We need a three-phase energy meter for switchboard builders, for DIN rail, to sit behind external 5 A current transformers. They bill tenants with it, so it must show its totals and be set up at the front without a computer, and it also needs an RS485 bus and two pulse outputs, all isolated from the mains. Think 50,000 a year. Nobody repairs these: a faulty one is swapped whole.

It clips on the 35 x 7.5 mm rail of IEC 60715 and gets four modules, 72 mm. Keep it under 120 mm tall with everything that sticks out, also while it's being released, and within 70 mm in front of the rail. The cabinet's cover plate has a 46 mm high window and its back is 47 mm in front of the rail. Stay below 350 g. It must hold its place on an upright rail before any wires are in, and come off with no more than 20 N. Installers carry 1.0 x 5.5 and 0.6 x 3.5 screwdrivers, nothing else. Current wires run from 1.5 to 16 mm², and none of them may slip past its clamp unnoticed; all other wires go up to 2.5 mm². The case and the connections must take 1 mm seal wire, and nothing loose may get lost.

Electrically: 3 x 220/380 V, 50 Hz, 6 A continuous, 120 A for half a second, class 0.5S, 4 kV insulation test, IP20, air up to 55 °C, and under 2.5 W for itself. We're a plastics moulder with a small press shop and an electronics line. The presses take metal up to 2 mm thick, and every loose wire inside is laid by hand, so no more than two of those.

The designer's answer:

**What the brief comes down to**

The meter carries 6 A through four poles, so it needs eight large connections, three small ones for the voltages and six for bus and pulses. The mechanical worst cases are a tightened clamp, an installer prising the meter off, and the meter hanging on an upright rail by friction alone. x runs along the meter's height, y along the rail, and z forward from the back.

**1. Poles run straight through**

Eight clamps at one end would need 80 mm for 10 mm cages side by side, and there are 72. So four wires enter at one end and leave at the other, at 15 mm pitch. Cages are then 5 mm apart, with a rib between them. Each pole is a straight tinned copper link of 6 x 2 mm, the thickest our presses take. At 6 A it carries 0.5 A/mm². 120 A for 0.5 s is 10 A/mm² and warms it by about 0.25 K.

**2. Depth is shared out around the cover plate**

The rail's front face meets the channel floor at z = 5. Shoulders and terminal covers stop at z = 50, 45 mm in front of the rail, so they clear the plate by 2 mm. Only the nose goes on to z = 65. It is 44.3 mm high at its foot. In a window centred on the rail this leaves about 1.1 mm above and 0.6 mm below, since the latch pushes the meter 0.25 mm down.

Links and transformers lie in the base, the meter board lies across them at z = 33.4, and the display board sits in the nose at z = 52.5. One large board would have to stop at the nose's size, with no room for terminals. The two boards plug together with 12 pins.

**3. Current is measured without touching it**

Shunts would tie the external transformers' circuits, which are usually earthed, to electronics that sit on the neutral, so each channel would need isolation. A ring transformer round each link insulates by itself. With 2,000 turns, 6 A becomes 3 mA.

Its cup is 19.6 mm across, more than the pitch, so the middle transformer sits 10.5 mm further along its link and the cups pass each other with 1.1 mm between. The bore of 7 mm clears the link's 6.3 mm diagonal. Two brass pins on each cup solder straight into the meter board, so no transformer needs a wire.

**4. A clamp that wires cannot miss**

A screw pressing directly on the strands would spread and cut them. Here an M4 screw stands on the link and draws a steel cage up, squeezing the wire flat under the link. The opening is 7 x 7 mm, for 16 mm².

- Tightened to 1.2 N m it clamps with 1.2 / (0.11 + 0.31 + 0.15 mm) ≈ 2.1 kN, at a friction of 0.15.
- That force closes within screw, cage and link. The plastic pocket only resists the torque.
- An apron on the cage rises with it and leaves 0.95 mm open below. A solid 1.5 mm² wire is 1.4 mm thick, so it cannot pass under the cage.
- The head is captive under its collar. Turned back, the screw bears there and drives the cage down.

**5. The rail latch has a metal spring**

A moulded spring arm would be under load for the meter's whole life and creep. An acetal slider with a stainless spring of 3.2 N/mm keeps its force.

Two fixed hooks, 3 mm long, lead the upper lip in. The slider's catch reaches 1.4 mm behind the lower one. On the rail the spring is pressed 2.95 mm, so 9.4 N push the rail against the far wall. Two edges at a friction of 0.25 hold 4.7 N, against a weight of 2.8 N. Full stroke takes 5.0 x 3.2 = 16 N.

**6. Sealing without loose parts**

The case snaps together with four hooks, since nobody will open it again. Case screws would each need a seal or a plug. One seal wire goes through lugs on both halves.

Loose terminal covers get lost, so each one swings 92° on moulded pins. A toe beside each pin clicks over a pad and holds it open. Shut, a seal wire passes through an eye of the shell and round a bridge in the cover's roof.

**7. One wire**

Supply, measuring and logic circuits are referred to neutral, so the neutral link must reach the board. A rigid post would pass the link's movement, each time a clamp is tightened, into its solder joint. A silicone lead of 0.75 mm² gives way instead. It is welded and tied to the link, and soldered and glued at the board.

**8. Everything a finger reaches is insulating**

The logic is live, so keys, case and front film are all polycarbonate. The cages lie about 6.5 mm behind the end faces. Screw heads lie 6.6 mm under their collars' rims when tight and 5.5 mm when fully undone.

**How the pieces are made**

- Base, shell, covers and keys: injection moulded in flame-retardant (V0) PC. This asks for draft, even walls, windows over the hooks, and slides for wire entries and pivot holes.
- Slider: moulded acetal. Transformer cups: moulded PBT with glass fibre.
- Cages: blanked from 1.5 mm steel, folded, tapped, case-hardened and zinc plated. The inner bend radius is 0.75 mm.
- Terminal screws: cold headed, thread rolled, hardened to class 8.8.
- Links: blanked and tinned, all four alike.
- Slider spring: coiled from 0.6 mm stainless wire. Transformer pins: cut from brass wire, pointed and tinned.
- Boards: FR4, placed and soldered on our electronics line.
- Transformers: ribbon cores, wound, set in their cups and potted in epoxy.
- Front film, serial label and display spacers: cut on steel-rule dies.

Bought: board terminals, socket and header, LCD, three tactile switches, two pulse lamps and two tapping screws.

**Order of assembly**

1. Build the transformers, thread them on the phase links, weld and tie the lead to the neutral link, then screw a clamp tight on each link end. Each pole is now one unit.
2. Put slider and spring into the base from the back and push until the barbs click.
3. Lower the four poles into the base.
4. Hold the meter board 45 mm above its seat, solder and glue the lead, lower the board and solder the transformer pins from above.
5. Put the keys and the display board into the shell and fix the board with its two screws.
6. Snap the shell on. The base's tall guide lips engage 2 mm before the boards' plug does.
7. Stick on film and label, spring in the covers, calibrate, test and seal.

**Check against the brief**

- Width 72 mm: met at 72.0, with nothing to spare at the seam. The mould must be toleranced downwards.
- Height under 120 mm: met without seals, 103.5 at rest and 105.7 with the latch pulled. Seal bodies may stand out less than 20 mm from the end faces, both ends together, so short ones have to be chosen.
- Depth under 70 mm: met, about 61 mm in front of the rail over the keys, and 68 mm with the covers open.
- Window and plate: met. With only 2 mm free over the covers, the bodies of their seals must hang past the meter's ends.
- Mass under 350 g: met, 285 g.
- Upright rail: met on paper, 4.7 N against 2.8 N. Greasy rails are to be tested.
- Release within 20 N: not shown yet. The spring takes 16 N at full stroke, which leaves 4 N for friction. That is to be measured, and the spring made softer if it is more.
- Wires: sizes met. Whether splayed strands can get under the apron is to be tested. The 1.0 mm slot is line to line with the 1.0 mm blade, so it must be widened to 1.2 mm, as is usual for M4. The 0.6 x 3.5 blade fits the small terminals' 4 mm holes and the latch's eye.
- Clamp strength: to be tested. The cage's walls see 1,050 / (5.25 x 1.5) = 133 MPa, but its floor also bends. I estimate that it gives way above 3 kN, but the floor's bending must be worked out for the hardened steel before release.
- 6 A and 120 A: met in the links. The clamps' heating is to be tested.
- Class 0.5S, 4 kV and isolation of the outputs: to be tested.
- Own use under 2.5 W: estimated at about 2 W while the bus sends, to be tested together with the supply. The regulator is the hot spot at 55 °C.
- IP20: to be tested. The wire openings, 7.5 mm square and 12 x 9.3 mm, let in no more than the tapered tip of the 12 mm test finger, which must not reach live metal.
- Totals and set-up at the front, bus and pulse outputs: display, three keys and six terminals are there; their working is to be tested.
- Nothing loose: met for covers, keys and main screws. The small terminals must be bought with captive screws.
- Sealing: met for 1 mm wire, whose tightest spot is about 1.2 mm, at the bridge. The cover's bridge is only about 1.45 mm wide, so its strength is to be tested.
- Loose wires: met, one. Its price is a board held up by a fixture while it is soldered.
- 50,000 a year: the processes suit it. Cost is not worked out.

The serial label is on the side, where a neighbour on the rail hides it. This is still open: the label has to move to the front.

design.py (build123d, millimetres) builds the pieces and their assembly, and ends with product, the parts list, where each made piece names the folder of its shop programs. Its other words: bodies: what moves as one, the first standing still; joins: how the copies of a body hold; joints: a tree, each at 0 in the pose drawn; after: joints that move first; holds_by: the pair that keeps a setting, or hand, or load; stops: copies that meet at the end of a range; couples: gears, screws, belts and cables; springs: their two ends; order: each copy with the way it comes from, and how far; show: about six seconds of the product at work; along: threaded on before the wire is fixed; in_place: wound, tied or threaded where it sits; yearly: how many are made in a year; spec: the ratings, loads, sizes and flows of such a product; turn: leaves its place by turning; tools: tool points with their payload; harnesses: wires and cables with their ends, holds and runs, cut to length.

FILE: design.py
"""Three-phase DIN rail energy meter, lying on its back. On the wall, -x is up."""
from math import radians, tan

from build123d import *


# Case
END, SIDE, TOP = 50, 36, 65  # half length and half width at the seam, depth
SEAM, DECK, SHOULDER = 30.5, 37, 50
NOSE, SHOULDER_X = 22, 27.2
WALL, SIDE_WALL, THIN, RIB, EDGE = 2, 2.5, 1.5, 1.4, 0.5
DRAFT, RIB_DRAFT = 0.75, 0.5
LIP_Y, LIP_T, LIP_PLAY = 34.6, 1.4, 0.15
LIPS = ((35, 3.5), (24.5, 7))  # half length and height; they lap the seam and guide the boards' plug
LUG_Y, LUG_W, LUG_OUT, LUG_T, LUG_HOLE = -32, 6, 3.5, 3.4, 1.8  # case seal
SNAP_Y, SNAP_W, SNAP_Z, SNAP_X, BARB, BARB_H = 31, 3.2, 19.5, 47.8, 0.7, 3  # case hooks
LABEL_X, LABEL_Z, LABEL_L, LABEL_H, LABEL_T = -5.2, 40, 14, 4, 0.1

# DIN foot for the 35 x 7.5 hat rail of IEC 60715
CHANNEL, CHANNEL_H, LIP_SLOT = 17.75, 5, 1.2
HOOK_L, HOOK_TIP, HOOK_KNEE, HOOK_Y, HOOK_W = 3, 1.4, 3.1, 28, 8  # place and width
CATCH_X, FACE_X, CATCH_Y, STROKE = 15.4, 16.8, 6.5, 2.5  # sprung catch, whose face presses on the rail's edge
HEEL = 1.2  # flat of the fixed hook opposite the catch
SLIDER_Y, EAR_Y, EAR_Z, LOOP_X, LOOP_Y, PLAY = 7, 8.5, 2.2, 53.2, 5.5, 0.2
TAIL_X, TAIL_Z, TAIL_EAR_Z = 37.7, 2.8, 1.6  # the slider's tail is low, to pass under the cages
LAND = (30, 32.5)  # stops the ears one way and the barbs the other
TABS = ((21, 25), (45.5, 49.5))
ARM_ROOT, ARM_T, SLIT_Y, DROP_IN = 43.5, 1.1, 4.2, 7
SPRING_X, SPRING_Z, SPRING_D, SPRING_WIRE, SPRING_FITTED, SPRING_FREE = 22, 3, 3.4, 0.6, 15, 17.5

# Main terminals for 16 mm2, with M4 screws tightened to 1.2 N m by a 1.0 x 5.5 blade
PITCH, POLE_X = 15, 39.5
POLES = [PITCH * (k - 1.5) for k in range(4)]  # L1, L2, L3, N
LANES = [-PITCH, 0, PITCH]  # between the poles
ENTRY, ENTRY_Z = 7, 10.5
CAGE_L, CAGE_T, CAGE_R, CAGE_LAP, LAP_GAP, APRON = 7.5, 1.5, 0.75, 0.1, 0.5, 6
LINK_X, LINK_W, LINK_T, LINK_Z = POLE_X + CAGE_L / 2, 6, 2, ENTRY_Z + ENTRY
LINK_TOP, CAGE_W, CAGE_WAY = LINK_Z + LINK_T, ENTRY + 2 * CAGE_T, ENTRY + LINK_T + 0.1
CAGE_TOP = CAGE_WAY + 2 * CAGE_T + CAGE_LAP  # over the cage's floor
LIFT = ENTRY - 0.05  # the link's edges meet the cage's round corners
SCREW_D, SCREW_PITCH, SCREW_L, HEAD_D, HEAD_H, SLOT_W, SLOT_H = 4, 0.7, 11, 7, 2.2, 1, 1.1
DOG_D, DOG_L, HEADROOM = 3, 2.5, 1.1  # the plain tip turns freely in an open cage before the head can lift the shell
HEAD_Z = LINK_TOP + SCREW_L
HEAD_STOP = HEAD_Z + HEAD_H + HEADROOM
DRIVER_D, COLLAR_D, COLLAR_Z, UNDER_DECK = 6, 9, 39.3, 35.2  # the heads lie 6.6 under the collars' rims
BACK_X, FRONT_X = POLE_X - CAGE_L / 2 - PLAY, LINK_X + PLAY  # of the pockets; live metal stays 6.3 behind the end face
ROOT = RIB + 0.5
POCKET_Y = POLES[-1] + CAGE_W / 2 + PLAY + ROOT / 2
PARTITIONS = [-POCKET_Y, *LANES, POCKET_Y]

# Covers
COVER_X, PIVOT_X, PIVOT_Z, PIVOT_D = 27.8, 24.7, 47.8, 2
EAR_T, HINGE_Y, HINGE_R, PIN_IN, FLEX, SWING = 1.4, 33, 1.6, 1.1, 1.4, 92
GUIDE_Y, NOTCH_Z = 28.5, 44.2  # inner wall and floor of the hinge's notch
TOE, DETENT = (1.9, 2.6), 0.4  # behind and under the pivot; the toe clicks over a pad and holds the cover open
SEAL_X, SEAL_W, SEAL_H = 36.6, 2, 4.7
EYE_Y, EYE_L, EYE_T, EYE_Z, EYE_HOLE, NIB = 32.8, 7, 2.5, 47, 1.6, 0.35  # behind the cover's wall
SEAL_HOLE = (27.5, 29.5)  # the seal wire passes the eye and the cover's bridge, and comes up here
WIRE_WAY = (12, 9.3)  # for the small wires and, with the cover open, their screwdriver

# Meter board and small terminals for 2.5 mm2 and a 0.6 x 3.5 blade
BOARD_T, BOARD_Z, BOARD_X, BOARD_Y = 1.6, 33.4, 33.7, 33
BOARD_TOP, LEDGE_X, LEDGE_Y, PEG_D = BOARD_Z + BOARD_T, 22, 30, 2
PEGS = [(LEDGE_X, -LEDGE_Y), (-LEDGE_X, LEDGE_Y)]
BLOCK_L, BLOCK_H, BLOCK_PITCH, MOUTH_Z, BLADE_D = 8.2, 11.4, 5, 5.6, 4
BLOCK_X = BOARD_X - BLOCK_L / 2
VOLTAGE_Y = LANES  # terminals 1, 3, 5
SIGNAL_Y = [y + k * BLOCK_PITCH / 2 for y in LANES for k in (-1, 1)]  # terminals 11 to 16, clear of the main screws
HOOD_X, HOOD_Y, HOOD_Z = BACK_X, 26, 48.1
PLUG_X, PLUG_Y, PLUG_PITCH, SOCKET_H, PLUG_IN = 8, -29.5, 2.54, 8.5, 5
PLUG_PINS = [(PLUG_PITCH * (k // 2 - 2.5), PLUG_PITCH * (k % 2 - 0.5)) for k in range(12)]

# Neutral lead of 0.75 mm2, from the neutral link to the meter board's underside
NEUTRAL_PAD, NEUTRAL_HOLE, LEAD_D, STIFF_END = (-4.5, 17.5), 1.4, 2.2, 1
WELD_X, TIE_X, DAB_X = -29, -18, 3.5
ON_LINK, UNDER_BOARD = LINK_TOP + LEAD_D / 2, BOARD_Z - LEAD_D / 2
BOARD_LIFT, LOOP_L = 45, 66  # the loop reaches the lifted board, but not the signal terminals' pins
LOOP = [[9, 28, ON_LINK], [20, 23, 27], [12, 18, UNDER_BOARD]]  # one U in the neutral's lane

# Current transformers
AMPS, CT_TURNS = 6, 2000
CUP_D, CUP_BORE, CUP_L, CUP_WALL = 19.6, 7, 9.4, 0.9
COIL_D, COIL_BORE, COIL_L, COIL_BUILD, COIL_GAP = 16.9, 9.7, 5.6, 0.8, 1.2
PIN_D, PIN_L, PIN_POINT, PIN_PITCH, PIN_Z, PIN_FOOT = 1, 13, 0.25, 4, 7.8, 5.7
PIN_SEAT, PIN_HOLE = 0.96, 1.4  # a square seat in the cup, whose flats give; a round hole in the board
WRAP_X, SEAT_X, SEAT_W = 6.5, 12.5, 7.5  # from the axis: the wire's ends on the pins, the top of the pins' seat
CT_Z = LINK_Z + LINK_T / 2
CT_FOOT = CT_Z - CHANNEL_H - WALL
CT_PLACES = list(zip((4, -6.5, 4), POLES))  # of the pins; all three face the same way

# Front
PANEL_Z, PANEL_X, PANEL_Y = 52.5, 19.3, 33
PANEL_TOP = PANEL_Z + BOARD_T
FASCIA, FASCIA_T = (40, 68), 1
CEILING = TOP - FASCIA_T - THIN
LCD_X, WINDOW, LCD, LCD_T, SPACER, SPACER_T, SPACER_Y = -6.5, (19, 56), (23, 60), 4.3, (20, 4), 3.5, 22
LCD_PINS = [(-9.5, PLUG_PITCH * (k - 2.5)) for k in range(6)]
KEY_X, KEY_D, KEY_FLANGE, KEY_PROUD, KEY_TRAVEL, SWITCH_H = 12.5, 5, 1.2, 0.5, 0.25, 5
KEY_PLAY = 0.2  # over the flange, so that no switch is held down
KEY_Z = CEILING - KEY_PLAY
KEYS = [(KEY_X, 14 * k) for k in (-1, 0, 1)]
BOSSES = [(KEY_X, -22), (KEY_X, 22)]
LAMPS = [(KEY_X - 3, 29), (KEY_X + 3, 29)]
LAMP_H = 4.3

BOTH = (-1, 1)
CORNERS = [(sx, sy) for sx in BOTH for sy in BOTH]
ON_FLOOR = (Align.CENTER, Align.CENTER, Align.MIN)
CUT = Mode.SUBTRACT


def about(middle, size):
    return middle - size / 2, middle + size / 2


def both(half):
    return -half, half


def side(sign, *sizes):
    return [sign * size for size in sizes]


def lean(height):
    """How far a case wall leans in over this height."""
    return height * tan(radians(DRAFT))


def block(x, y, z, mode=Mode.ADD, draft=RIB_DRAFT, r=0):
    """A block that spans x and y at z[0] and narrows by its draft towards z[1]."""
    plane = Plane((sum(x) / 2, sum(y) / 2, z[0]), (1, 0, 0), (0, 0, z[1] - z[0]))
    size = abs(x[1] - x[0]), abs(y[1] - y[0])
    with BuildSketch(plane) as plan:
        RectangleRounded(*size, r) if r else Rectangle(*size)
    return extrude(plan.sketch, abs(z[1] - z[0]), taper=draft, mode=mode)


def posts(places, d, z, mode=Mode.ADD, draft=0):
    """Round posts or holes of diameter d at z[0]."""
    for x, y in places:
        with BuildSketch(Plane((x, y, z[0]), (1, 0, 0), (0, 0, z[1] - z[0]))) as plan:
            Circle(d / 2)
        extrude(plan.sketch, abs(z[1] - z[0]), taper=draft, mode=mode)


def prism(plane, points, span, mode=Mode.ADD):
    """A polygon in this plane, drawn out over a span along its normal."""
    with BuildSketch(plane.offset(min(span))) as section:
        Polygon(*points, align=None)
    extrude(section.sketch, max(span) - min(span), dir=plane.z_dir, mode=mode)


def seal_lug(way):
    """Half of the eye that takes the case seal; it runs from the seam this way."""
    with BuildPart() as lug:
        with BuildSketch(Plane((END + LUG_OUT - LUG_W / 2, LUG_Y, SEAM), (1, 0, 0), (0, 0, way))):
            Circle(LUG_W / 2)
            Rectangle(LUG_W, LUG_W, align=(Align.MAX, Align.CENTER), mode=CUT)
            Rectangle(WALL, LUG_W, align=(Align.MAX, Align.CENTER))
        extrude(amount=LUG_T, taper=DRAFT)
        fillet(lug.edges().group_by(Axis.Z, reverse=way < 0)[-1], EDGE)
        posts([(END + LUG_HOLE / 2 + 0.3, LUG_Y)], LUG_HOLE, (SEAM + way * LUG_T, SEAM), CUT, RIB_DRAFT)
    return lug.part


def base_hollow():
    """The inside of the tub, over the rail channel, the slider's tunnel and the wire entries."""
    tunnel = both(EAR_Y + PLAY + WALL)
    with BuildPart() as hollow:
        block(both(END - WALL), both(LIP_Y - LIP_T), (SEAM, WALL), draft=DRAFT, r=1)
        block(both(CHANNEL + WALL), both(END), (0, CHANNEL_H + WALL), CUT)
        block((0, FRONT_X - ROOT), tunnel, (0, CHANNEL_H + THIN), CUT)
        block((0, END), tunnel, (0, ENTRY_Z - APRON - PLAY), CUT)
        for sx in BOTH:
            block(side(sx, FRONT_X, END), both(POCKET_Y + ROOT / 2), (0, LINK_TOP), CUT)
            for y in LANES:
                block(side(sx, FRONT_X + ROOT, END - WALL - 0.2), about(y, 4.4), (LINK_TOP + 1, ENTRY_Z))
    return hollow.part


def make_base():
    guide, roof, top, slot = EAR_Y + PLAY, CHANNEL_H + WALL, UNDER_DECK - PLAY, CHANNEL_H - LIP_SLOT
    with BuildPart() as base:
        block(both(END), both(SIDE), (SEAM, 0), draft=DRAFT, r=1)
        block(both(CHANNEL + 0.03), both(END), (0, CHANNEL_H), CUT)
        fillet(base.edges().group_by(Axis.Z)[0], EDGE)
        add(base_hollow(), mode=CUT)

        # Terminal pockets: ribs that guide and seat the cages, a wall under the links, front wall and partitions
        for sx in BOTH:
            back = side(sx, BACK_X - THIN, BACK_X)
            with BuildPart():
                for x, seat in ((POLE_X - 1, ENTRY_Z - CAGE_T), (FRONT_X - 0.3, ENTRY_Z - APRON - PLAY)):
                    block(about(sx * x, ROOT), both(POCKET_Y), (1, HEAD_Z))
                    for y in POLES:
                        block(about(sx * x, 4), about(y, CAGE_W + 0.8), (HEAD_Z, seat), CUT)
                        block(about(sx * x, 4), about(y, CAGE_W + 2.4), (HEAD_Z, HEAD_Z - 2.5), CUT, 20)
                block(back, both(POCKET_Y), (1, LINK_TOP))
                for y in POLES:
                    block(about(sx * BACK_X, 4), about(y, LINK_W + 1), (LINK_TOP, LINK_Z), CUT, 10)
            block(side(sx, FRONT_X, FRONT_X + ROOT), both(POCKET_Y + ROOT / 2), (0, top))
            for y in PARTITIONS:
                block(side(sx, BACK_X - THIN, FRONT_X + 1), about(y, ROOT), (0, top))
                block(side(sx, BOARD_X - 2.2, BACK_X), about(y, ROOT), (0, BOARD_Z))
            for sy in BOTH:
                block(back, side(sy, POCKET_Y, SIDE - 1), (1, SEAM))

        # Ledges and pegs of the meter board; lips
        for sx, sy in CORNERS:
            block(about(sx * LEDGE_X, ROOT), side(sy, LEDGE_Y - 1, LIP_Y - 0.2), (1, BOARD_Z))
        posts(PEGS, PEG_D + 1.4, (1, BOARD_Z), draft=RIB_DRAFT)
        posts(PEGS, PEG_D, (BOARD_Z, BOARD_TOP + 0.5))
        posts(PEGS, PEG_D, (BOARD_TOP + 0.5, BOARD_TOP + 3.5), draft=9)
        for sy in BOTH:
            for x, height in LIPS:
                lip = block(both(x), side(sy, LIP_Y - LIP_T, LIP_Y), (SEAM, SEAM + height), Mode.PRIVATE)
                rim = lip.edges().group_by(Axis.Z)[-1].sort_by(Axis.Y, reverse=sy < 0)[1:]
                add(lip.chamfer(EDGE, None, rim))

        # Wire entries, cored out from the back, and the windows of the case hooks
        for sx in BOTH:
            for y in POLES:
                with BuildSketch(Plane((sx * END, y, ENTRY_Z + ENTRY / 2), (0, 1, 0), (-sx, 0, 0))):
                    RectangleRounded(ENTRY + 0.5, ENTRY + 0.5, 1)
                extrude(amount=END - FRONT_X, taper=2.2, mode=CUT)
            for y in (both(SLIDER_Y), *(side(sy, guide + WALL, POCKET_Y - 1) for sy in BOTH)):
                block(side(sx, FRONT_X + ROOT, END - WALL - 0.4), y, (0, ENTRY_Z - THIN - PLAY), CUT)
            for sy in BOTH:
                block(side(sx, END - WALL - 0.4, END), about(sy * SNAP_Y, SNAP_W + 0.4),
                      (SNAP_Z - BARB_H - 0.3, SNAP_Z + 0.1), CUT, 0)

        # Sockets for the feet of the current transformers
        for x, y in CT_PLACES:
            x += CUP_L / 2 - PIN_Z
            with BuildPart():
                block(about(x, CUP_L + 3.2), about(y, SEAT_W + 3.2), (roof, roof + 1.5))
                block(about(x, CUP_L + 0.8), about(y, SEAT_W + 0.8), (roof + 1.5, roof), CUT, 12)

        # Fixed hooks of the DIN foot, each under a window: two lead the rail in, the middle one holds its lip flat
        for sy in BOTH:
            y, tip = about(sy * HOOK_Y, HOOK_W), HOOK_L - CHANNEL
            block((-CHANNEL, tip), y, (slot, roof), CUT, 0)
            prism(Plane.XZ, [(-CHANNEL - 1, 0), (tip, 0), (tip, HOOK_TIP), (0.4 - CHANNEL, HOOK_KNEE),
                             (-CHANNEL, slot), (-CHANNEL - 1, slot)], side(-1, *y))
        tip = HEEL - CHANNEL
        block((-CHANNEL, tip), both(CATCH_Y), (slot, roof), CUT, 0)
        prism(Plane.XZ, [(-CHANNEL - 1, 0), (-CHANNEL, 0), (tip, slot - 1.4), (tip, slot - 0.3), (tip - 0.3, slot), (-CHANNEL - 1, slot)], both(CATCH_Y))

        # The slider's tunnel, with lands, tabs and the spring's post
        block((CHANNEL - 1, TAIL_X + STROKE + PLAY), both(guide), (0, CHANNEL_H), CUT)
        block((CHANNEL, END + 1), both(guide), (0, TAIL_Z + PLAY), CUT)
        for sy in BOTH:
            y = side(sy, SLIDER_Y + PLAY, guide + 1)
            block(LAND, y, (CHANNEL_H, 0))
            block(TABS[0], side(sy, SLIDER_Y + PLAY, guide), (EAR_Z - PLAY, roof), CUT, 0)
            for tab, ear in zip(TABS, (EAR_Z, TAIL_EAR_Z)):
                block(tab, y, (0, ear - PLAY), draft=0)
        post = SPRING_X + SPRING_FITTED
        block((post, post + 2.4), both(SPRING_D / 2 - 0.1), (CHANNEL_H, EAR_Z - PLAY), draft=0)
        add(seal_lug(-1))
    return base.part


def shell_hollow():
    inner, shoulder = SIDE - SIDE_WALL, SHOULDER_X + 0.2 - WALL
    with BuildPart() as hollow:
        block(both(END - WALL), both(inner), (SEAM, UNDER_DECK), draft=DRAFT, r=1)
        block(both(HOOD_X - THIN), both(HOOD_Y - THIN), (UNDER_DECK, HOOD_Z - RIB), draft=DRAFT, r=1)
        block(both(shoulder), both(inner), (SEAM, NOTCH_Z - WALL), draft=DRAFT)
        block(both(shoulder), both(GUIDE_Y - THIN), (SEAM, SHOULDER - WALL), draft=DRAFT)
        block(both(NOSE + 0.4 - WALL), both(inner), (SEAM, CEILING), draft=DRAFT)
        for x, height in LIPS:
            block(both(x + LIP_PLAY), both(LIP_Y + LIP_PLAY), (SEAM, SEAM + height + PLAY))
    return hollow.part


def make_shell():
    ear = SIDE - lean(PIVOT_Z - SEAM) - EAR_T
    with BuildPart() as shell:
        block(both(END), both(SIDE), (SEAM, DECK), draft=DRAFT, r=1)
        block(both(SHOULDER_X + 0.2), both(SIDE), (SEAM, SHOULDER), draft=DRAFT)
        block(both(NOSE + 0.4), both(SIDE), (SEAM, TOP), draft=DRAFT)
        crest = shell.edges().filter_by(Axis.Y).filter_by_position(Axis.Z, SHOULDER - 0.1, SHOULDER + 0.1)
        fillet([edge for edge in crest if abs(edge.center().X) > PIVOT_X], 0.8)
        fillet(shell.edges().group_by(Axis.Z)[-1], EDGE)
        block(both(HOOD_X), both(HOOD_Y), (DECK, HOOD_Z), draft=DRAFT, r=2)
        add(shell_hollow(), mode=CUT)

        # Front: recess for the fascia, window, keys, lamps and the display board's bosses
        block(both(FASCIA[0] / 2 + 0.1), both(FASCIA[1] / 2 + 0.1), (TOP, TOP - FASCIA_T), CUT, 0, 2)
        block(about(LCD_X, WINDOW[0]), both(WINDOW[1] / 2), (TOP, CEILING), CUT, 0, 1)
        posts(KEYS, KEY_D + 2 * PLAY, (TOP, CEILING), CUT)
        posts(LAMPS, 3.3, (TOP, CEILING), CUT)
        posts(BOSSES, 5, (CEILING, PANEL_TOP), draft=RIB_DRAFT)
        posts(BOSSES, 1.85, (PANEL_TOP, CEILING - 1), CUT)
        for y in (-SPACER_Y, SPACER_Y):  # ribs that steady the far edge of the display board
            block((-NOSE + 1, LCD_X - LCD[0] / 2 - PLAY), about(y, RIB), (CEILING, PANEL_TOP))

        for sx, row, poles in ((-1, VOLTAGE_Y, 1), (1, SIGNAL_Y, 2)):
            # Collars over the main screws, and tongues that shut the pockets and hold the links down
            screws = [(sx * POLE_X, y) for y in POLES]
            posts(screws, COLLAR_D, (DECK, COLLAR_Z), draft=13)
            posts(screws, COLLAR_D - 0.8, (UNDER_DECK, HEAD_STOP), draft=2)
            posts(screws, DRIVER_D + 0.1, (COLLAR_Z, HEAD_STOP), CUT, RIB_DRAFT)
            for left, right in zip(PARTITIONS, PARTITIONS[1:]):
                block(side(sx, HOOD_X - THIN, HOOD_X), (left + ROOT / 2, right - ROOT / 2), (UNDER_DECK, LINK_TOP + 0.1))

            # Ways to the small terminals
            posts([(sx * BLOCK_X, y) for y in row], BLADE_D, (HOOD_Z, HOOD_Z - RIB), CUT)
            for y in LANES:
                block(side(sx, BOARD_X - 0.3, HOOD_X + 0.1), about(y, poles * BLOCK_PITCH + PLAY),
                      (HOOD_Z, BOARD_TOP + MOUTH_Z - BLOCK_PITCH / 2), CUT)

        for sx, sy in CORNERS:
            block(about(sx * (BOARD_X - 1.2), 2), about(sy * POCKET_Y, 2), (UNDER_DECK, BOARD_TOP), draft=0)

            # Case hook
            y = about(sy * SNAP_Y, SNAP_W)
            block(side(sx, SNAP_X - THIN, END - 1), side(sy, SNAP_Y - SNAP_W / 2, SIDE - 1), (UNDER_DECK, SEAM), draft=0)
            block(side(sx, SNAP_X - THIN, SNAP_X), y, (SEAM, SNAP_Z - BARB_H))
            barb = [(SNAP_X - 1, SNAP_Z), (SNAP_X + BARB, SNAP_Z), (SNAP_X + BARB, SNAP_Z - 0.5),
                    (SNAP_X - PLAY, SNAP_Z - BARB_H), (SNAP_X - 1, SNAP_Z - BARB_H)]
            prism(Plane.XZ, [(sx * x, z) for x, z in barb], about(-sy * SNAP_Y, SNAP_W - 0.4))

            # Notch for the cover's arms, its pivot hole, and the pad that holds it open
            block(side(sx, NOSE + 0.3, COVER_X), side(sy, GUIDE_Y, ear + 0.05), (SHOULDER, NOTCH_Z), CUT)
            with Locations(Location((sx * PIVOT_X, sy * (ear + 1), PIVOT_Z), (90, 0, 0))):
                Cylinder(PIVOT_D / 2, 3, mode=CUT)
            crest = PIVOT_Z - TOE[0] - DETENT + 0.15
            pad = [(ear + 0.1, NOTCH_Z), (ear - DETENT, NOTCH_Z), (ear - DETENT, crest), (ear + 0.1, crest + DETENT + 0.1)]
            with BuildPart():
                prism(Plane.YZ, [(sy * y, z) for y, z in pad], side(sx, PIVOT_X + 0.6, SHOULDER_X - 0.1))
                ramp = [(PIVOT_X + 0.6, ear + 0.1), (PIVOT_X + 0.6, ear - 1), (PIVOT_X + 1.7, ear - 1)]
                prism(Plane.XY, [(sx * x, sy * y) for x, y in ramp], (NOTCH_Z, PIVOT_Z), CUT)

            # Seal eye, whose nib clicks into the cover's side notch; a ramp behind it turns the seal wire up
            floor = SHOULDER - SEAL_H
            wall = SIDE - THIN - lean(floor - SEAM)
            block(about(sx * SEAL_X, EYE_L), about(sy * EYE_Y, EYE_T), (DECK, SHOULDER - PLAY))
            block(about(sx * SEAL_X, SEAL_W + 0.4), about(sy * EYE_Y, EYE_T), (EYE_Z, EYE_Z + EYE_HOLE), CUT, 0)
            nib = [(wall - NIB, floor - 0.6), (wall + NIB, floor + 0.6), (wall - NIB, EYE_Z)]
            prism(Plane.YZ, [(sy * y, z) for y, z in nib], about(sx * SEAL_X, SEAL_W - 0.6))
            block(about(sx * SEAL_X, SEAL_W), side(sy, SEAL_HOLE[0] - 0.6, EYE_Y), (DECK, EYE_Z))
            ramp = [(SEAL_HOLE[1], EYE_Z), (SEAL_HOLE[0] + 0.1, EYE_Z + 1.3), (SEAL_HOLE[0] - 0.4, EYE_Z + 1.3), (SEAL_HOLE[0] - 0.4, EYE_Z)]
            prism(Plane.YZ, [(sy * y, z) for y, z in ramp], about(sx * SEAL_X, SEAL_W - 0.4))
        add(seal_lug(1))
    return shell.part


def cover_hollow():
    end, half = END - lean(DECK - SEAM), SIDE - lean(DECK - SEAM)
    with BuildPart() as hollow:
        block((0, end - THIN), both(half - THIN), (DECK, SHOULDER - THIN), draft=DRAFT, r=1)
        for y in LANES:
            block((end - 4, END + 1), about(y, WIRE_WAY[0]), (DECK, DECK + WIRE_WAY[1]), draft=5)
        block((-1, COVER_X + 0.1), both(SIDE + 1), (DECK, SHOULDER))
    return hollow.part


def make_cover():
    arm = SIDE - lean(PIVOT_Z - SEAM) - EAR_T - 0.1
    with BuildPart() as cover:
        block((0, END - lean(DECK - SEAM)), both(SIDE - lean(DECK - SEAM)), (DECK, SHOULDER), draft=DRAFT, r=1)
        fillet(cover.edges().group_by(Axis.Z)[-1], EDGE)
        add(cover_hollow(), mode=CUT)
        for sy in BOTH:
            # A stiff arm that takes side loads against the notch's wall, and a springy one with its toe and pivot pin
            for y, thick in ((GUIDE_Y + LIP_PLAY, THIN), (HINGE_Y, arm - HINGE_Y)):
                with BuildSketch(Plane.XZ.offset(-sy * y)), Locations((PIVOT_X, PIVOT_Z)):
                    Circle(HINGE_R)
                    Rectangle(7, 2 * HINGE_R, align=(Align.MIN, Align.CENTER))
                extrude(amount=-sy * thick)
            toe = [(-TOE[0], 0), (-TOE[0], -TOE[1]), (1 - TOE[0], -TOE[1]), (0.4, -HINGE_R), (0.4, 0)]
            prism(Plane.XZ, shifted(toe, PIVOT_X, PIVOT_Z), side(-sy, HINGE_Y, arm))
            with BuildSketch(Plane((PIVOT_X, sy * arm, PIVOT_Z), (1, 0, 0), (0, sy, 0))):
                Circle(PIVOT_D / 2 - 0.1)
            extrude(amount=PIN_IN + 0.1)
            chamfer(cover.edges(Select.LAST).filter_by(GeomType.CIRCLE).sort_by(Axis.Y)[0 if sy < 0 else -1], 0.25)

            # Cross slot for the seal eye; the wire's loop takes in the bridge between it and the hole
            seal, roof = about(SEAL_X, SEAL_W), (SHOULDER, SHOULDER - THIN)
            block(seal, side(sy, EYE_Y, END), (SHOULDER, SHOULDER - SEAL_H), CUT)
            block(about(SEAL_X, EYE_L + 0.8), about(sy * (EYE_Y - PLAY), EYE_T + 0.8), roof, CUT, 0)
            block(seal, side(sy, SEAL_HOLE[0], EYE_Y), (SHOULDER, SHOULDER - PLAY), CUT, 0)
            block(seal, side(sy, *SEAL_HOLE), roof, CUT, 0)

            # Slit that lets the side wall spring in with its arm
            block((SHOULDER_X, SEAL_X), side(sy, HINGE_Y - FLEX, HINGE_Y), roof, CUT, 0)
    return cover.part


def make_slider():
    top, tail, catch = CHANNEL_H - PLAY, END - 0.4, CHANNEL_H - LIP_SLOT
    with BuildPart() as slider:
        block((CHANNEL + 0.4, tail), both(SLIDER_Y), (top, PLAY))
        block((TAIL_X, END), both(EAR_Y), (top, TAIL_Z), CUT, 0)
        block((ARM_ROOT, LOOP_X), both(LOOP_Y), (TAIL_Z, PLAY), r=1.5)
        block((CHANNEL + 1.2, LAND[0] - STROKE), both(EAR_Y), (top, EAR_Z), draft=0)
        block((ARM_ROOT, tail), both(EAR_Y), (TAIL_Z, TAIL_EAR_Z), draft=0)
        nose = [(FACE_X, top), (FACE_X, catch), (CATCH_X, catch), (CATCH_X, catch - 0.7), (CHANNEL + 0.5, PLAY), (CHANNEL + 1, PLAY), (CHANNEL + 1, top)]
        prism(Plane.XZ, nose, both(CATCH_Y))
        block((tail - 0.6, LOOP_X - THIN), both(LOOP_Y / 2), (PLAY, top), CUT, r=0.5)  # for the screwdriver
        block((SPRING_X, ARM_ROOT + 3.5), both(SPRING_D / 2 + PLAY), (top, SPRING_Z - SPRING_D / 2 - 0.1), CUT)
        for sy in BOTH:
            block((CHANNEL + 1.2, LAND[0] - 0.5), side(sy, 3.3, SLIDER_Y - THIN), (top, EAR_Z - 0.6), CUT)
            # Springy arm with its barb
            block((LAND[1] - THIN, ARM_ROOT), side(sy, SLIT_Y, SLIDER_Y - ARM_T), (PLAY, top), CUT)
            block((LAND[1] - THIN, LAND[1]), side(sy, SLIT_Y, EAR_Y), (PLAY, top), CUT)
            barb = [(LAND[1], SLIDER_Y - 0.5), (LAND[1], SLIDER_Y + 0.8), (LAND[1] + 0.6, SLIDER_Y + 0.8), (LAND[1] + 3, SLIDER_Y - 0.5)]
            prism(Plane.XY, [(x, sy * y) for x, y in barb], (EAR_Z, top))
    return slider.part


def make_spring():
    # The room of the coils at their fitted length
    with BuildPart() as spring:
        Cylinder(SPRING_D / 2, SPRING_FITTED, align=ON_FLOOR)
        Hole(SPRING_D / 2 - SPRING_WIRE)
    return spring.part


def strip(plane, points, width):
    """The cage's steel, bent along this middle line."""
    with BuildSketch(plane) as section:
        with BuildLine():
            FilletPolyline(*points, radius=CAGE_R + CAGE_T / 2)
        trace(line_width=CAGE_T)
    extrude(section.sketch, width / 2, dir=plane.z_dir, both=True)


def make_cage():
    """A strip folded round the link, with its ends lapped and tapped. The screw stands on the link and draws the floor, at z = 0,
    up against the wire; the apron shuts the entry under it."""
    wall, floor, roof, knee = (ENTRY + CAGE_T) / 2, -CAGE_T / 2, CAGE_WAY + CAGE_T / 2, CAGE_L / 2 - CAGE_R - CAGE_T
    with BuildPart() as cage:
        strip(Plane.YZ, [(ENTRY / 2 - LAP_GAP, roof), (-wall, roof), (-wall, floor), (wall, floor),
                         (wall, CAGE_TOP + floor), (-ENTRY / 2, CAGE_TOP + floor)], CAGE_L)
        block((knee, CAGE_L), both(CAGE_W), (-CAGE_T, CAGE_R), CUT, 0)
        strip(Plane.XZ, [(0, floor), (CAGE_L / 2 + floor, floor), (CAGE_L / 2 + floor, -APRON)], ENTRY - 2 * CAGE_R)
        posts([(0, 0)], SCREW_D, (CAGE_TOP, CAGE_WAY), CUT)
    return cage.part


def make_terminal_screw():
    with BuildPart() as screw:
        Cylinder(HEAD_D / 2, HEAD_H, align=ON_FLOOR)
        fillet(screw.edges().filter_by(GeomType.CIRCLE), 0.4)
        posts([(0, 0)], SCREW_D, (0, DOG_L - SCREW_L))
        posts([(0, 0)], DOG_D, (0, -SCREW_L))
        block(both(HEAD_D), both(SLOT_W / 2), (HEAD_H, HEAD_H - SLOT_H), CUT, 0)
    return screw.part


def make_link():
    with BuildPart() as link:
        block(both(LINK_X), both(LINK_W / 2), (0, LINK_T), draft=0, r=1)
    return link.part


def ring(d, bore, z, mode=Mode.ADD):
    with BuildSketch(Plane.XY.offset(z[0])) as plan:
        Circle(d / 2)
        Circle(bore / 2, mode=CUT)
    extrude(plan.sketch, z[1] - z[0], mode=mode)


def make_ct_core():
    with BuildPart() as core:
        ring(COIL_D - 2 * COIL_BUILD, COIL_BORE + 2 * COIL_BUILD, (CUP_WALL + COIL_BUILD, CUP_WALL + COIL_L - COIL_BUILD))
    return core.part


def along_pins(d, x, mode=Mode.ADD):
    """Two round bodies or holes on the axes of a transformer's pins."""
    with BuildSketch(Plane.YZ.offset(x[0])) as section, Locations(*[(y, PIN_Z) for y in both(PIN_PITCH / 2)]):
        Circle(d / 2)
    extrude(section.sketch, x[1] - x[0], mode=mode)


def make_ct_winding():
    """The room of the turns; start and finish leave a gap, and rise to be wrapped on the pins, clear of the turns."""
    with BuildPart() as winding:
        ring(COIL_D, COIL_BORE, (CUP_WALL, CUP_WALL + COIL_L))
        fillet(winding.edges().filter_by(GeomType.CIRCLE), EDGE)
        block(about(WRAP_X, 1), both(COIL_GAP / 2), (CUP_L, CUP_L / 2), CUT, 0)
        add(make_ct_core(), mode=CUT)
        posts([(WRAP_X, y) for y in both(PIN_PITCH / 2)], 0.5, (CUP_WALL + COIL_L, PIN_Z))
        along_pins(PIN_D + 0.6, about(WRAP_X, 1.2))
        along_pins(PIN_D + 0.04, about(WRAP_X, 1.2), CUT)
    return winding.part


def make_ct_cup():
    """A ring trough with a seat for the pins and two feet; its middle tube insulates the link from the winding."""
    outer, bore, slope = CUP_D / 2, CUP_BORE / 2, lean(CUP_L)
    with BuildPart() as cup:
        with BuildSketch(Plane.XZ):
            Polygon((bore + slope, 0), (outer - slope, 0), (outer, CUP_L), (bore, CUP_L), align=None)
        revolve(axis=Axis.Z)
        block((outer - 2, SEAT_X), both(SEAT_W / 2), (CUP_L, 2 * PIN_Z - CUP_L))
        for sy in BOTH:
            block((-CT_FOOT, 2 - outer), side(sy, SEAT_W / 2 - 1.1, SEAT_W / 2), (CUP_L, 0))
        with BuildSketch(Plane.XZ):
            Polygon((outer - CUP_WALL, CUP_L), (outer - CUP_WALL - slope, CUP_WALL),
                    (bore + CUP_WALL + slope, CUP_WALL), (bore + CUP_WALL, CUP_L), align=None)
        revolve(axis=Axis.Z, mode=CUT)
        for y in both(PIN_PITCH / 2):
            block((WRAP_X, SEAT_X), about(y, PIN_SEAT), about(PIN_Z, PIN_SEAT), CUT, 0)
    return cup.part


def make_ct_pin():
    with BuildPart() as pin:
        Cylinder(PIN_D / 2, PIN_L, align=ON_FLOOR)
        chamfer(pin.edges().filter_by(GeomType.CIRCLE), PIN_POINT)
    return pin.part


def make_ct_potting():
    # The resin also runs down round the winding
    with BuildPart() as potting:
        ring(CUP_D - CUP_WALL, CUP_BORE + CUP_WALL, (CUP_WALL + COIL_L, CUP_L))
        add(make_ct_cup(), mode=CUT)
        add(make_ct_winding(), mode=CUT)
        along_pins(PIN_D + 0.04, (PIN_FOOT, SEAT_X), CUT)
    return potting.part


def shifted(places, x, y):
    return [(x + dx, y + dy) for dx, dy in places]


def make_meter_board():
    through = (0, BOARD_T)
    with BuildPart() as board:
        block(both(BOARD_X), both(BOARD_Y), through, draft=0, r=1)
        posts([(-BLOCK_X, y) for y in VOLTAGE_Y] + [(BLOCK_X, y) for y in SIGNAL_Y], 1.3, through, CUT)
        posts([(x, y + dy) for x, y in CT_PLACES for dy in both(PIN_PITCH / 2)], PIN_HOLE, through, CUT)
        posts(shifted(PLUG_PINS, PLUG_X, PLUG_Y), 1, through, CUT)
        posts([NEUTRAL_PAD], NEUTRAL_HOLE, through, CUT)
        posts(PEGS, PEG_D + 0.2, through, CUT)
    return board.part


def make_display_board():
    through = (0, BOARD_T)
    with BuildPart() as board:
        block(both(PANEL_X), both(PANEL_Y), through, draft=0, r=1)
        posts(BOSSES, 2.4, through, CUT)
        posts(shifted(PLUG_PINS, PLUG_X, PLUG_Y) + shifted(LCD_PINS, LCD_X, 0), 1, through, CUT)
        posts([(x, y + dy) for x, y in LAMPS for dy in both(PLUG_PITCH / 2)], 0.9, through, CUT)
    return board.part


def screw_block(row):
    """A bought board terminal with its mouths towards +x."""
    with BuildPart() as terminal:
        block(both(BLOCK_L / 2), (row[0] - BLOCK_PITCH / 2, row[-1] + BLOCK_PITCH / 2), (0, BLOCK_H), draft=0)
        places = [(0, y) for y in row]
        posts(places, 1, (0, -3.5))
        posts(places, BLADE_D - 0.2, (BLOCK_H, BLOCK_H - 1.5), CUT)
        for y in row:
            block((-2, BLOCK_L), about(y, 3), about(MOUTH_Z, 3), CUT, 0)
            block(both(BLADE_D / 2 - 0.2), about(y, 0.6), (BLOCK_H - 1.5, BLOCK_H - 2.3), CUT, 0)
    return terminal.part


def make_voltage_terminal():
    return screw_block(VOLTAGE_Y)


def make_signal_terminal():
    return screw_block(both(BLOCK_PITCH / 2))


def make_socket():
    with BuildPart() as socket:
        Box(6 * PLUG_PITCH, 2 * PLUG_PITCH, SOCKET_H, align=ON_FLOOR)
        posts(PLUG_PINS, 0.7, (0, -3))
        posts(PLUG_PINS, 0.7, (SOCKET_H, 1.5), CUT)
    return socket.part


def make_header():
    with BuildPart() as header:
        block(both(3 * PLUG_PITCH), both(PLUG_PITCH), (0, -2.5), draft=0)
        posts(PLUG_PINS, 0.7, (3, BOARD_TOP + SOCKET_H - PLUG_IN - PANEL_Z))
    return header.part


def make_lcd():
    with BuildPart() as lcd:
        Box(*LCD, LCD_T, align=ON_FLOOR)
        posts(LCD_PINS, 0.6, (0, -SPACER_T - 2.5))
    return lcd.part


def make_lcd_spacer():
    with BuildPart() as spacer:
        block(both(SPACER[0] / 2), both(SPACER[1] / 2), (0, SPACER_T), draft=0, r=0.5)
    return spacer.part


def make_switch():
    with BuildPart() as switch:
        Box(6, 6, 3.5, align=ON_FLOOR)
        for y in both(2.25):
            block(both(4.5), about(y, 0.7), (0, 0.3), draft=0)
        posts([(0, 0)], 3.6, (3.5, 2 - KEY_TRAVEL), CUT)
    return switch.part


def make_switch_stem():
    with BuildPart() as stem:
        posts([(0, 0)], 3.5, (2, SWITCH_H))
    return stem.part


def make_key():
    """A hollow plunger; its flange, at z = 0, stops under the shell's front."""
    top, foot = TOP + KEY_PROUD - KEY_Z, PANEL_TOP + SWITCH_H - KEY_Z
    with BuildPart() as key:
        posts([(0, 0)], KEY_D, (0, top), draft=RIB_DRAFT)
        fillet(key.edges().sort_by(Axis.Z)[-1], 0.4)
        posts([(0, 0)], KEY_D + 2.4, (0, -KEY_FLANGE))
        posts([(0, 0)], KEY_D, (0, foot), draft=RIB_DRAFT)
        posts([(0, 0)], 2.2, (foot, top - THIN), CUT, RIB_DRAFT)
    return key.part


def make_lamp():
    with BuildPart() as lamp:
        Cylinder(1.5, 5.2, align=ON_FLOOR)
        fillet(lamp.edges().sort_by(Axis.Z)[-1], 1.4)
        Cylinder(1.9, 1, align=ON_FLOOR)
        posts([(0, y) for y in both(PLUG_PITCH / 2)], 0.6, (0, -LAMP_H - 3))
    return lamp.part


def make_board_screw():
    with BuildPart() as screw:
        Cylinder(2.1, 1.8, align=ON_FLOOR)
        fillet(screw.edges().sort_by(Axis.Z)[-1], 0.7)
        posts([(0, 0)], 2.2, (0, -6.5))
        chamfer(screw.edges().sort_by(Axis.Z)[0], 0.8)
        for angle in (0, 90):
            with Locations(Location((0, 0, 1.8), (0, 0, angle))):
                Box(2.2, 0.5, 2, mode=CUT)
    return screw.part


def make_fascia():
    with BuildPart() as fascia:
        block(both(FASCIA[0] / 2), both(FASCIA[1] / 2), (0, FASCIA_T), draft=0, r=2)
        posts(KEYS, KEY_D + 0.6, (0, FASCIA_T), CUT)
    return fascia.part


def make_label():
    with BuildPart() as label:
        block(both(LABEL_L / 2), both(LABEL_H / 2), (0, LABEL_T), draft=0, r=0.5)
    return label.part

TERMINALS = [(sx, y) for sx in BOTH for y in POLES]
CTS = [Plane((x - PIN_Z, y, CT_Z), (0, 0, 1), (1, 0, 0)).location for x, y in CT_PLACES]

if __name__ == "__main__":
    cover, cage, screw, link = make_cover(), make_cage(), make_terminal_screw(), make_link()
    core, winding, cup, pin, potting = make_ct_core(), make_ct_winding(), make_ct_cup(), make_ct_pin(), make_ct_potting()
    signal, spacer, switch, stem = make_signal_terminal(), make_lcd_spacer(), make_switch(), make_switch_stem()
    key, lamp, board_screw = make_key(), make_lamp(), make_board_screw()
    assembly = Compound(children=[
        Location() * make_base(),  # Base-1
        Location() * make_shell(),  # Shell-1
        *[Rot(0, 0, angle) * cover for angle in (180, 0)],  # Terminal cover
        Location() * make_slider(),  # Rail slider-1
        Location((SPRING_X, 0, SPRING_Z), (0, 90, 0)) * make_spring(),  # Slider spring-1
        *[Location((sx * POLE_X, y, ENTRY_Z + LIFT), (0, 0, 90 - 90 * sx)) * cage for sx, y in TERMINALS],  # Cage
        *[Pos(sx * POLE_X, y, HEAD_Z) * screw for sx, y in TERMINALS],  # Terminal screw
        *[Pos(0, y, LINK_Z) * link for y in POLES[:3]],  # Phase link
        Pos(0, POLES[3], LINK_Z) * link,  # Neutral link-1
        *[place * core for place in CTS],  # CT core
        *[place * winding for place in CTS],  # CT winding
        *[place * cup for place in CTS],  # CT cup
        *[place * Location((PIN_FOOT, y, PIN_Z), (0, 90, 0)) * pin for place in CTS for y in both(PIN_PITCH / 2)],  # CT pin
        *[place * potting for place in CTS],  # CT potting
        Pos(0, 0, BOARD_Z) * make_meter_board(),  # Meter board-1
        Location((-BLOCK_X, 0, BOARD_TOP), (0, 0, 180)) * make_voltage_terminal(),  # Voltage terminal-1
        *[Pos(BLOCK_X, y, BOARD_TOP) * signal for y in LANES],  # Signal terminal
        Pos(PLUG_X, PLUG_Y, BOARD_TOP) * make_socket(),  # Socket-1
        Pos(0, 0, PANEL_Z) * make_display_board(),  # Display board-1
        Pos(PLUG_X, PLUG_Y, PANEL_Z) * make_header(),  # Header-1
        *[Pos(LCD_X, y, PANEL_TOP) * spacer for y in both(SPACER_Y)],  # LCD spacer
        Pos(LCD_X, 0, PANEL_TOP + SPACER_T) * make_lcd(),  # LCD-1
        *[Pos(x, y, PANEL_TOP) * switch for x, y in KEYS],  # Key switch
        *[Pos(x, y, PANEL_TOP) * stem for x, y in KEYS],  # Switch stem
        *[Pos(x, y, KEY_Z) * key for x, y in KEYS],  # Key
        *[Pos(x, y, PANEL_TOP + LAMP_H) * lamp for x, y in LAMPS],  # Pulse LED
        *[Location((x, y, PANEL_Z), (180, 0, 0)) * board_screw for x, y in BOSSES],  # Board screw
        Pos(0, 0, TOP - FASCIA_T) * make_fascia(),  # Fascia-1
        Location((LABEL_X, lean(LABEL_Z - SEAM) - SIDE, LABEL_Z), (90 - DRAFT, 0, 0)) * make_label(),  # Serial label-1
    ])

WHITE, UP, DOWN = "#ecece8 plastic", [0, 0, 1], [0, 0, -1]
SWITCH = "tactile switch 6 x 6 x 5, 3.4 N, 12 V 50 mA"
THREE, EIGHT = range(1, 4), range(1, 9)
TURNS = LIFT / SCREW_PITCH * 360
LINKS = ["Phase link-1", "Phase link-2", "Phase link-3", "Neutral link-1"]


def made(folder, material, finish, **more):
    return {"folder": folder, "material": material, "finish": finish, **more}


def put(copies, way, travel):
    return {"put": copies if isinstance(copies, list) else [copies], "from": way, "travel": travel}


def copies(piece, count):
    return [f"{piece}-{k + 1}" for k in range(count)]


product = {
    "name": "Three-phase DIN rail energy meter",
    "yearly": 50000,
    "pieces": {
        "Base": made("base", "PC V0", WHITE),
        "Shell": made("shell", "PC V0", WHITE),
        "Terminal cover": made("cover", "PC V0", WHITE),
        "Rail slider": made("slider", "acetal (POM)", "white plastic"),
        "Slider spring": made("spring", "stainless steel 304", "stainless steel"),
        "Cage": made("cage", "steel DC01", "zinc steel", threads=[
            {"male": False, "d": SCREW_D, "pitch": SCREW_PITCH, "from": [0, 0, CAGE_WAY], "to": [0, 0, CAGE_TOP]}]),
        "Terminal screw": made("terminal_screw", "bolt steel 23MnB4", "zinc steel", threads=[
            {"male": True, "d": SCREW_D, "pitch": SCREW_PITCH, "from": [0, 0, DOG_L - SCREW_L], "to": [0, 0, -SCREW_PITCH]}]),
        "Phase link": made("link", "copper ETP", "tin"),
        "Neutral link": made("link", "copper ETP", "tin"),
        "CT core": made("ct_core", "nanocrystalline iron ribbon", "grey paint"),
        "CT winding": made("ct_winding", "copper winding", "copper"),
        "CT cup": made("ct_cup", "PBT-GF30 V0", "black plastic"),
        "CT pin": made("ct_pin", "brass C260", "tin"),
        "CT potting": made("ct_potting", "cast epoxy", "black plastic"),
        "Meter board": made("meter_board", "FR4", "green plastic"),
        "Display board": made("display_board", "FR4", "green plastic"),
        "LCD spacer": made("lcd_spacer", "foam", "black rubber"),
        "Key": made("key", "PC V0", WHITE),
        "Fascia": made("fascia", "PC", "clear"),
        "Serial label": made("label", "polyester film", "#dde0e6 plastic"),
        "Voltage terminal": {"bought": "board screw terminal, 3 poles at 15 mm, 2.5 mm2, 400 V 16 A", "finish": "green plastic", "material": "PA6 V0", "grams": 5},
        "Signal terminal": {"bought": "board screw terminal, 2 poles at 5 mm, 2.5 mm2, 250 V 16 A", "finish": "green plastic", "material": "PA6 V0", "grams": 2.4},
        "Socket": {"bought": "board socket 2 x 6 at 2.54 mm, 3 A", "finish": "black plastic", "material": "PBT-GF30 V0", "grams": 0.9},
        "Header": {"bought": "stacking pin header 2 x 6 at 2.54 mm, 3 A", "finish": "black plastic", "material": "PBT-GF30 V0", "grams": 1},
        "LCD": {"bought": "LCD display, 7+1 digits, I2C, with backlight, 5 V 0.1 W", "finish": "#9fae9c plastic", "material": "glass", "grams": 12},
        "Key switch": {"bought": SWITCH, "finish": "black plastic", "material": "PA6", "grams": 0.2},
        "Switch stem": {"bought": SWITCH, "finish": "black plastic", "material": "PA6", "grams": 0.05},
        "Pulse LED": {"bought": "red LED lamp 3 mm, long leads, 2 V 20 mA", "finish": "red plastic", "material": "cast epoxy", "grams": 0.1},
        "Board screw": {"bought": "TAPPING 2.2x6.5"},
    },
    "bodies": {
        "case": ["Base-1"],
        "slider": ["Rail slider-1"],
        **{f"cover {k}": [f"Terminal cover-{k}"] for k in (1, 2)},
        **{f"key {k}": [f"Key-{k}", f"Switch stem-{k}"] for k in THREE},
        **{f"cage {k}": [f"Cage-{k}"] for k in EIGHT},
        **{f"screw {k}": [f"Terminal screw-{k}"] for k in EIGHT},
    },
    "joins": [
        ["Shell-1", "Base-1", "snap"],
        ["Rail slider-1", "Base-1", "snap"],
        *[[cover, "Shell-1", "snap"] for cover in copies("Terminal cover", 2)],
        ["Fascia-1", "Shell-1", "glue"],
        ["Serial label-1", "Shell-1", "glue"],
        # The resin sticks where it sets, with no glue of its own
        *[[f"CT potting-{k}", f"CT {piece}-{k}", "glue"] for k in THREE for piece in ("cup", "winding")],
        *[[f"CT pin-{k}", f"CT {piece}-{(k + 1) // 2}", how] for k in range(1, 7) for piece, how in (("cup", "press"), ("winding", "solder"))],
        *[[part, "Meter board-1", "solder"] for part in
          [*copies("CT pin", 6), "Voltage terminal-1", *copies("Signal terminal", 3), "Socket-1"]],
        *[[part, "Display board-1", "solder"] for part in [*copies("Key switch", 3), *copies("Pulse LED", 2), "LCD-1", "Header-1"]],
        *[[spacer, part, "glue"] for spacer in copies("LCD spacer", 2) for part in ("Display board-1", "LCD-1")],
    ],
    "joints": [
        {"name": "latch", "type": "slide", "on": "case", "moves": "slider", "at": [LAND[0], 0, SPRING_Z], "axis": [1, 0, 0], "range": [0, STROKE]},
        # The nibs hold a cover shut, the toes hold it open
        *[{"name": f"cover {k}", "type": "hinge", "on": "case", "moves": f"cover {k}", "at": [sx * PIVOT_X, 0, PIVOT_Z], "axis": [0, -sx, 0],
           "range": [0, SWING], "holds_by": [f"Terminal cover-{k}", "Shell-1"]} for k, sx in enumerate(BOTH, 1)],
        # Over 0 the switch's dome returns key and stem; under 0 only the key moves, in its play
        *[{"name": f"key {k}", "type": "slide", "on": "case", "moves": f"key {k}", "at": [x, y, CEILING], "axis": DOWN,
           "range": [-KEY_PLAY, KEY_TRAVEL], "holds_by": [f"Switch stem-{k}", f"Key switch-{k}"]} for k, (x, y) in enumerate(KEYS, 1)],
        *[{"name": f"screw {k}", "type": "hinge", "on": "case", "moves": f"screw {k}", "at": [sx * POLE_X, y, HEAD_Z], "axis": DOWN,
           "range": [-TURNS, 0]} for k, (sx, y) in enumerate(TERMINALS, 1)],
        *[{"name": f"cage {k}", "type": "slide", "on": "case", "moves": f"cage {k}", "at": [sx * POLE_X, y, LINK_Z], "axis": UP,
           "range": [-LIFT, 0]} for k, (sx, y) in enumerate(TERMINALS, 1)],
    ],
    "couples": [{"follows": f"cage {k}", "drive": f"screw {k}", "ratio": SCREW_PITCH / 360, "between": [f"Cage-{k}", f"Terminal screw-{k}"]} for k in EIGHT],
    "stops": [
        *[{"joint": "latch", "at": at, "between": ["Rail slider-1", "Base-1"]} for at in (0, STROKE)],
        *[{"joint": f"cover {k}", "at": at, "between": [f"Terminal cover-{k}", "Shell-1"]} for k in (1, 2) for at in (0, SWING)],
        *[{"joint": f"key {k}", "at": -KEY_PLAY, "between": [f"Key-{k}", "Shell-1"]} for k in THREE],
        *[{"joint": f"key {k}", "at": KEY_TRAVEL, "between": [f"Switch stem-{k}", f"Key switch-{k}"]} for k in THREE],
        *[{"joint": f"cage {k}", "at": -LIFT, "between": [f"Cage-{k}", "Base-1"]} for k in EIGHT],
        *[{"joint": f"cage {k}", "at": 0, "between": [f"Cage-{k}", link]} for k, link in enumerate(2 * LINKS, 1)],
    ],
    # The only wire: links, soldered pins and the stacking header make all other connections
    "harnesses": [{
        "name": "Neutral lead", "after": "Neutral link-1",
        # One end is resistance-welded along the link; the other, tinned and bent square, goes up through the board and is soldered on top
        "ends": {"link": {"on": "Neutral link-1", "by": "weld", "at": [WELD_X, POLES[3], LINK_TOP], "out": [1, 0, 0]},
                 "board": {"board": "Meter board-1", "ref": "J4", "out": [1, 0, 0]}},
        # A tie round lead and link keeps the weld from peeling; a dab of neutral-cure silicone keeps bending off the solder
        "holds": {"tie": {"tie": "Neutral link-1", "at": [TIE_X, POLES[3], ON_LINK], "along": [1, 0, 0]},
                  "dab": {"by": "glue", "on": "Meter board-1", "at": [DAB_X, NEUTRAL_PAD[1], UNDER_BOARD], "along": [-1, 0, 0]}},
        "runs": [["link", TIE_X - WELD_X - STIFF_END, "tie", LOOP_L, *LOOP, "dab", DAB_X - NEUTRAL_PAD[0] - STIFF_END, "board"]],
        # It returns the meter's own supply, and is sized for the varistors' surge and the fuses of the voltage leads
        "wires": [["N>GND", "link.1", "board.1", "0.75 mm2 silicone 600 V blue", 0.03]]}],
    "springs": [{"copy": "Slider spring-1", "from": ["slider", [SPRING_X, 0, SPRING_Z]], "to": ["case", [SPRING_X + SPRING_FITTED, 0, SPRING_Z]]}],
    "order": [
        *[{"group": f"transformer {k}", "steps": [
            {"put": [f"CT core-{k}"]},
            {"put": [f"CT winding-{k}"], "in_place": "wound"},
            put(f"CT cup-{k}", [-1, 0, 0], 15),
            put([f"CT pin-{2 * k - 1}", f"CT pin-{2 * k}"], UP, 10),
            {"put": [f"CT potting-{k}"], "in_place": "poured"}]} for k in THREE],
        *[{"group": f"clamp {k}", "steps": [{"put": [f"Cage-{k}"]}, put(f"Terminal screw-{k}", UP, 15)]} for k in EIGHT],
        # The clamps are screwed tight on their link, so that each pole is handled as one
        *[{"group": f"pole {k}", "steps": [
            {"put": [link]},
            *([put(f"@transformer {k}", [1, 0, 0], 70)] if k in THREE else []),
            put(f"@clamp {k}", [-1, 0, 0], 15),
            put(f"@clamp {k + 4}", [1, 0, 0], 15)]} for k, link in enumerate(LINKS, 1)],
        {"group": "meter", "steps": [
            {"put": ["Meter board-1"]},
            put(["Voltage terminal-1", *copies("Signal terminal", 3), "Socket-1"], UP, 10)]},
        {"group": "display", "steps": [
            {"put": ["Display board-1"]},
            *[put([f"Key switch-{k}", f"Switch stem-{k}"], UP, 10) for k in THREE],
            put(copies("Pulse LED", 2), UP, 10),
            put("Header-1", DOWN, 10),
            put(copies("LCD spacer", 2), UP, 10),
            put("LCD-1", UP, 15)]},
        {"group": "front", "steps": [
            {"put": ["Shell-1"]},
            put(copies("Key", 3), DOWN, 50),
            put("@display", DOWN, 50),
            put(copies("Board screw", 2), DOWN, 45)]},
        {"group": "latch", "steps": [{"put": ["Rail slider-1"]}, put("Slider spring-1", UP, 10)]},
        {"put": ["Base-1"]},
        {"put": ["@latch"], "path": [[-DROP_IN, 0, 0], [0, 0, -10]]},
        *[put(f"@pole {k}", UP, 35) for k in range(1, 5)],
        put("@meter", UP, BOARD_LIFT),
        put("@front", UP, 35),
        put("Fascia-1", UP, 10),
        put("Serial label-1", [0, -1, 0], 10),
        *[{**put(f"Terminal cover-{k}", UP, 35), "turn": {"at": [sx * PIVOT_X, 0, PIVOT_Z], "axis": [0, -sx, 0], "angle": SWING / 3}}
          for k, sx in enumerate(BOTH, 1)],
    ],
    "show": [
        {"move": {"latch": STROKE}, "seconds": 0.5},
        {"move": {"latch": 0}, "seconds": 0.3},
        {"move": {"cover 1": SWING, "cover 2": SWING}, "seconds": 1},
        {"move": {f"screw {k}": -TURNS for k in EIGHT}, "seconds": 1.2},
        {"move": {f"screw {k}": -TURNS / 4 for k in EIGHT}, "seconds": 1},
        {"move": {"cover 1": 0, "cover 2": 0}, "seconds": 1},
        {"move": {"key 2": KEY_TRAVEL}, "seconds": 0.3},
        {"move": {"key 2": 0}, "seconds": 0.3},
        {"light": True, "seconds": 1},
    ],
    "spec": {
        "size": [2 * END + LUG_OUT, 2 * SIDE, TOP + KEY_PROUD], "volts": 380, "amps": AMPS, "hz": 50, "watts": 2, "watts_lost": 1, "ip": 20,
        "bil_kv": 4, "cooling": "AN", "grams": 285,
        "ka": 0.12,  # borne by the links for 0.5 s; the meter breaks no current
        "loads": [{"joint": "screw 1", "newton_metres": 1.2}, {"on": "Terminal screw-1", "newtons": 100, "way": DOWN}],
        "mates": [["Base-1", "DIN foot"]],
        "swap": {"pull": UP, "grip": "Shell-1", "release": "latch", "live": False, "tools": True},
    },
}
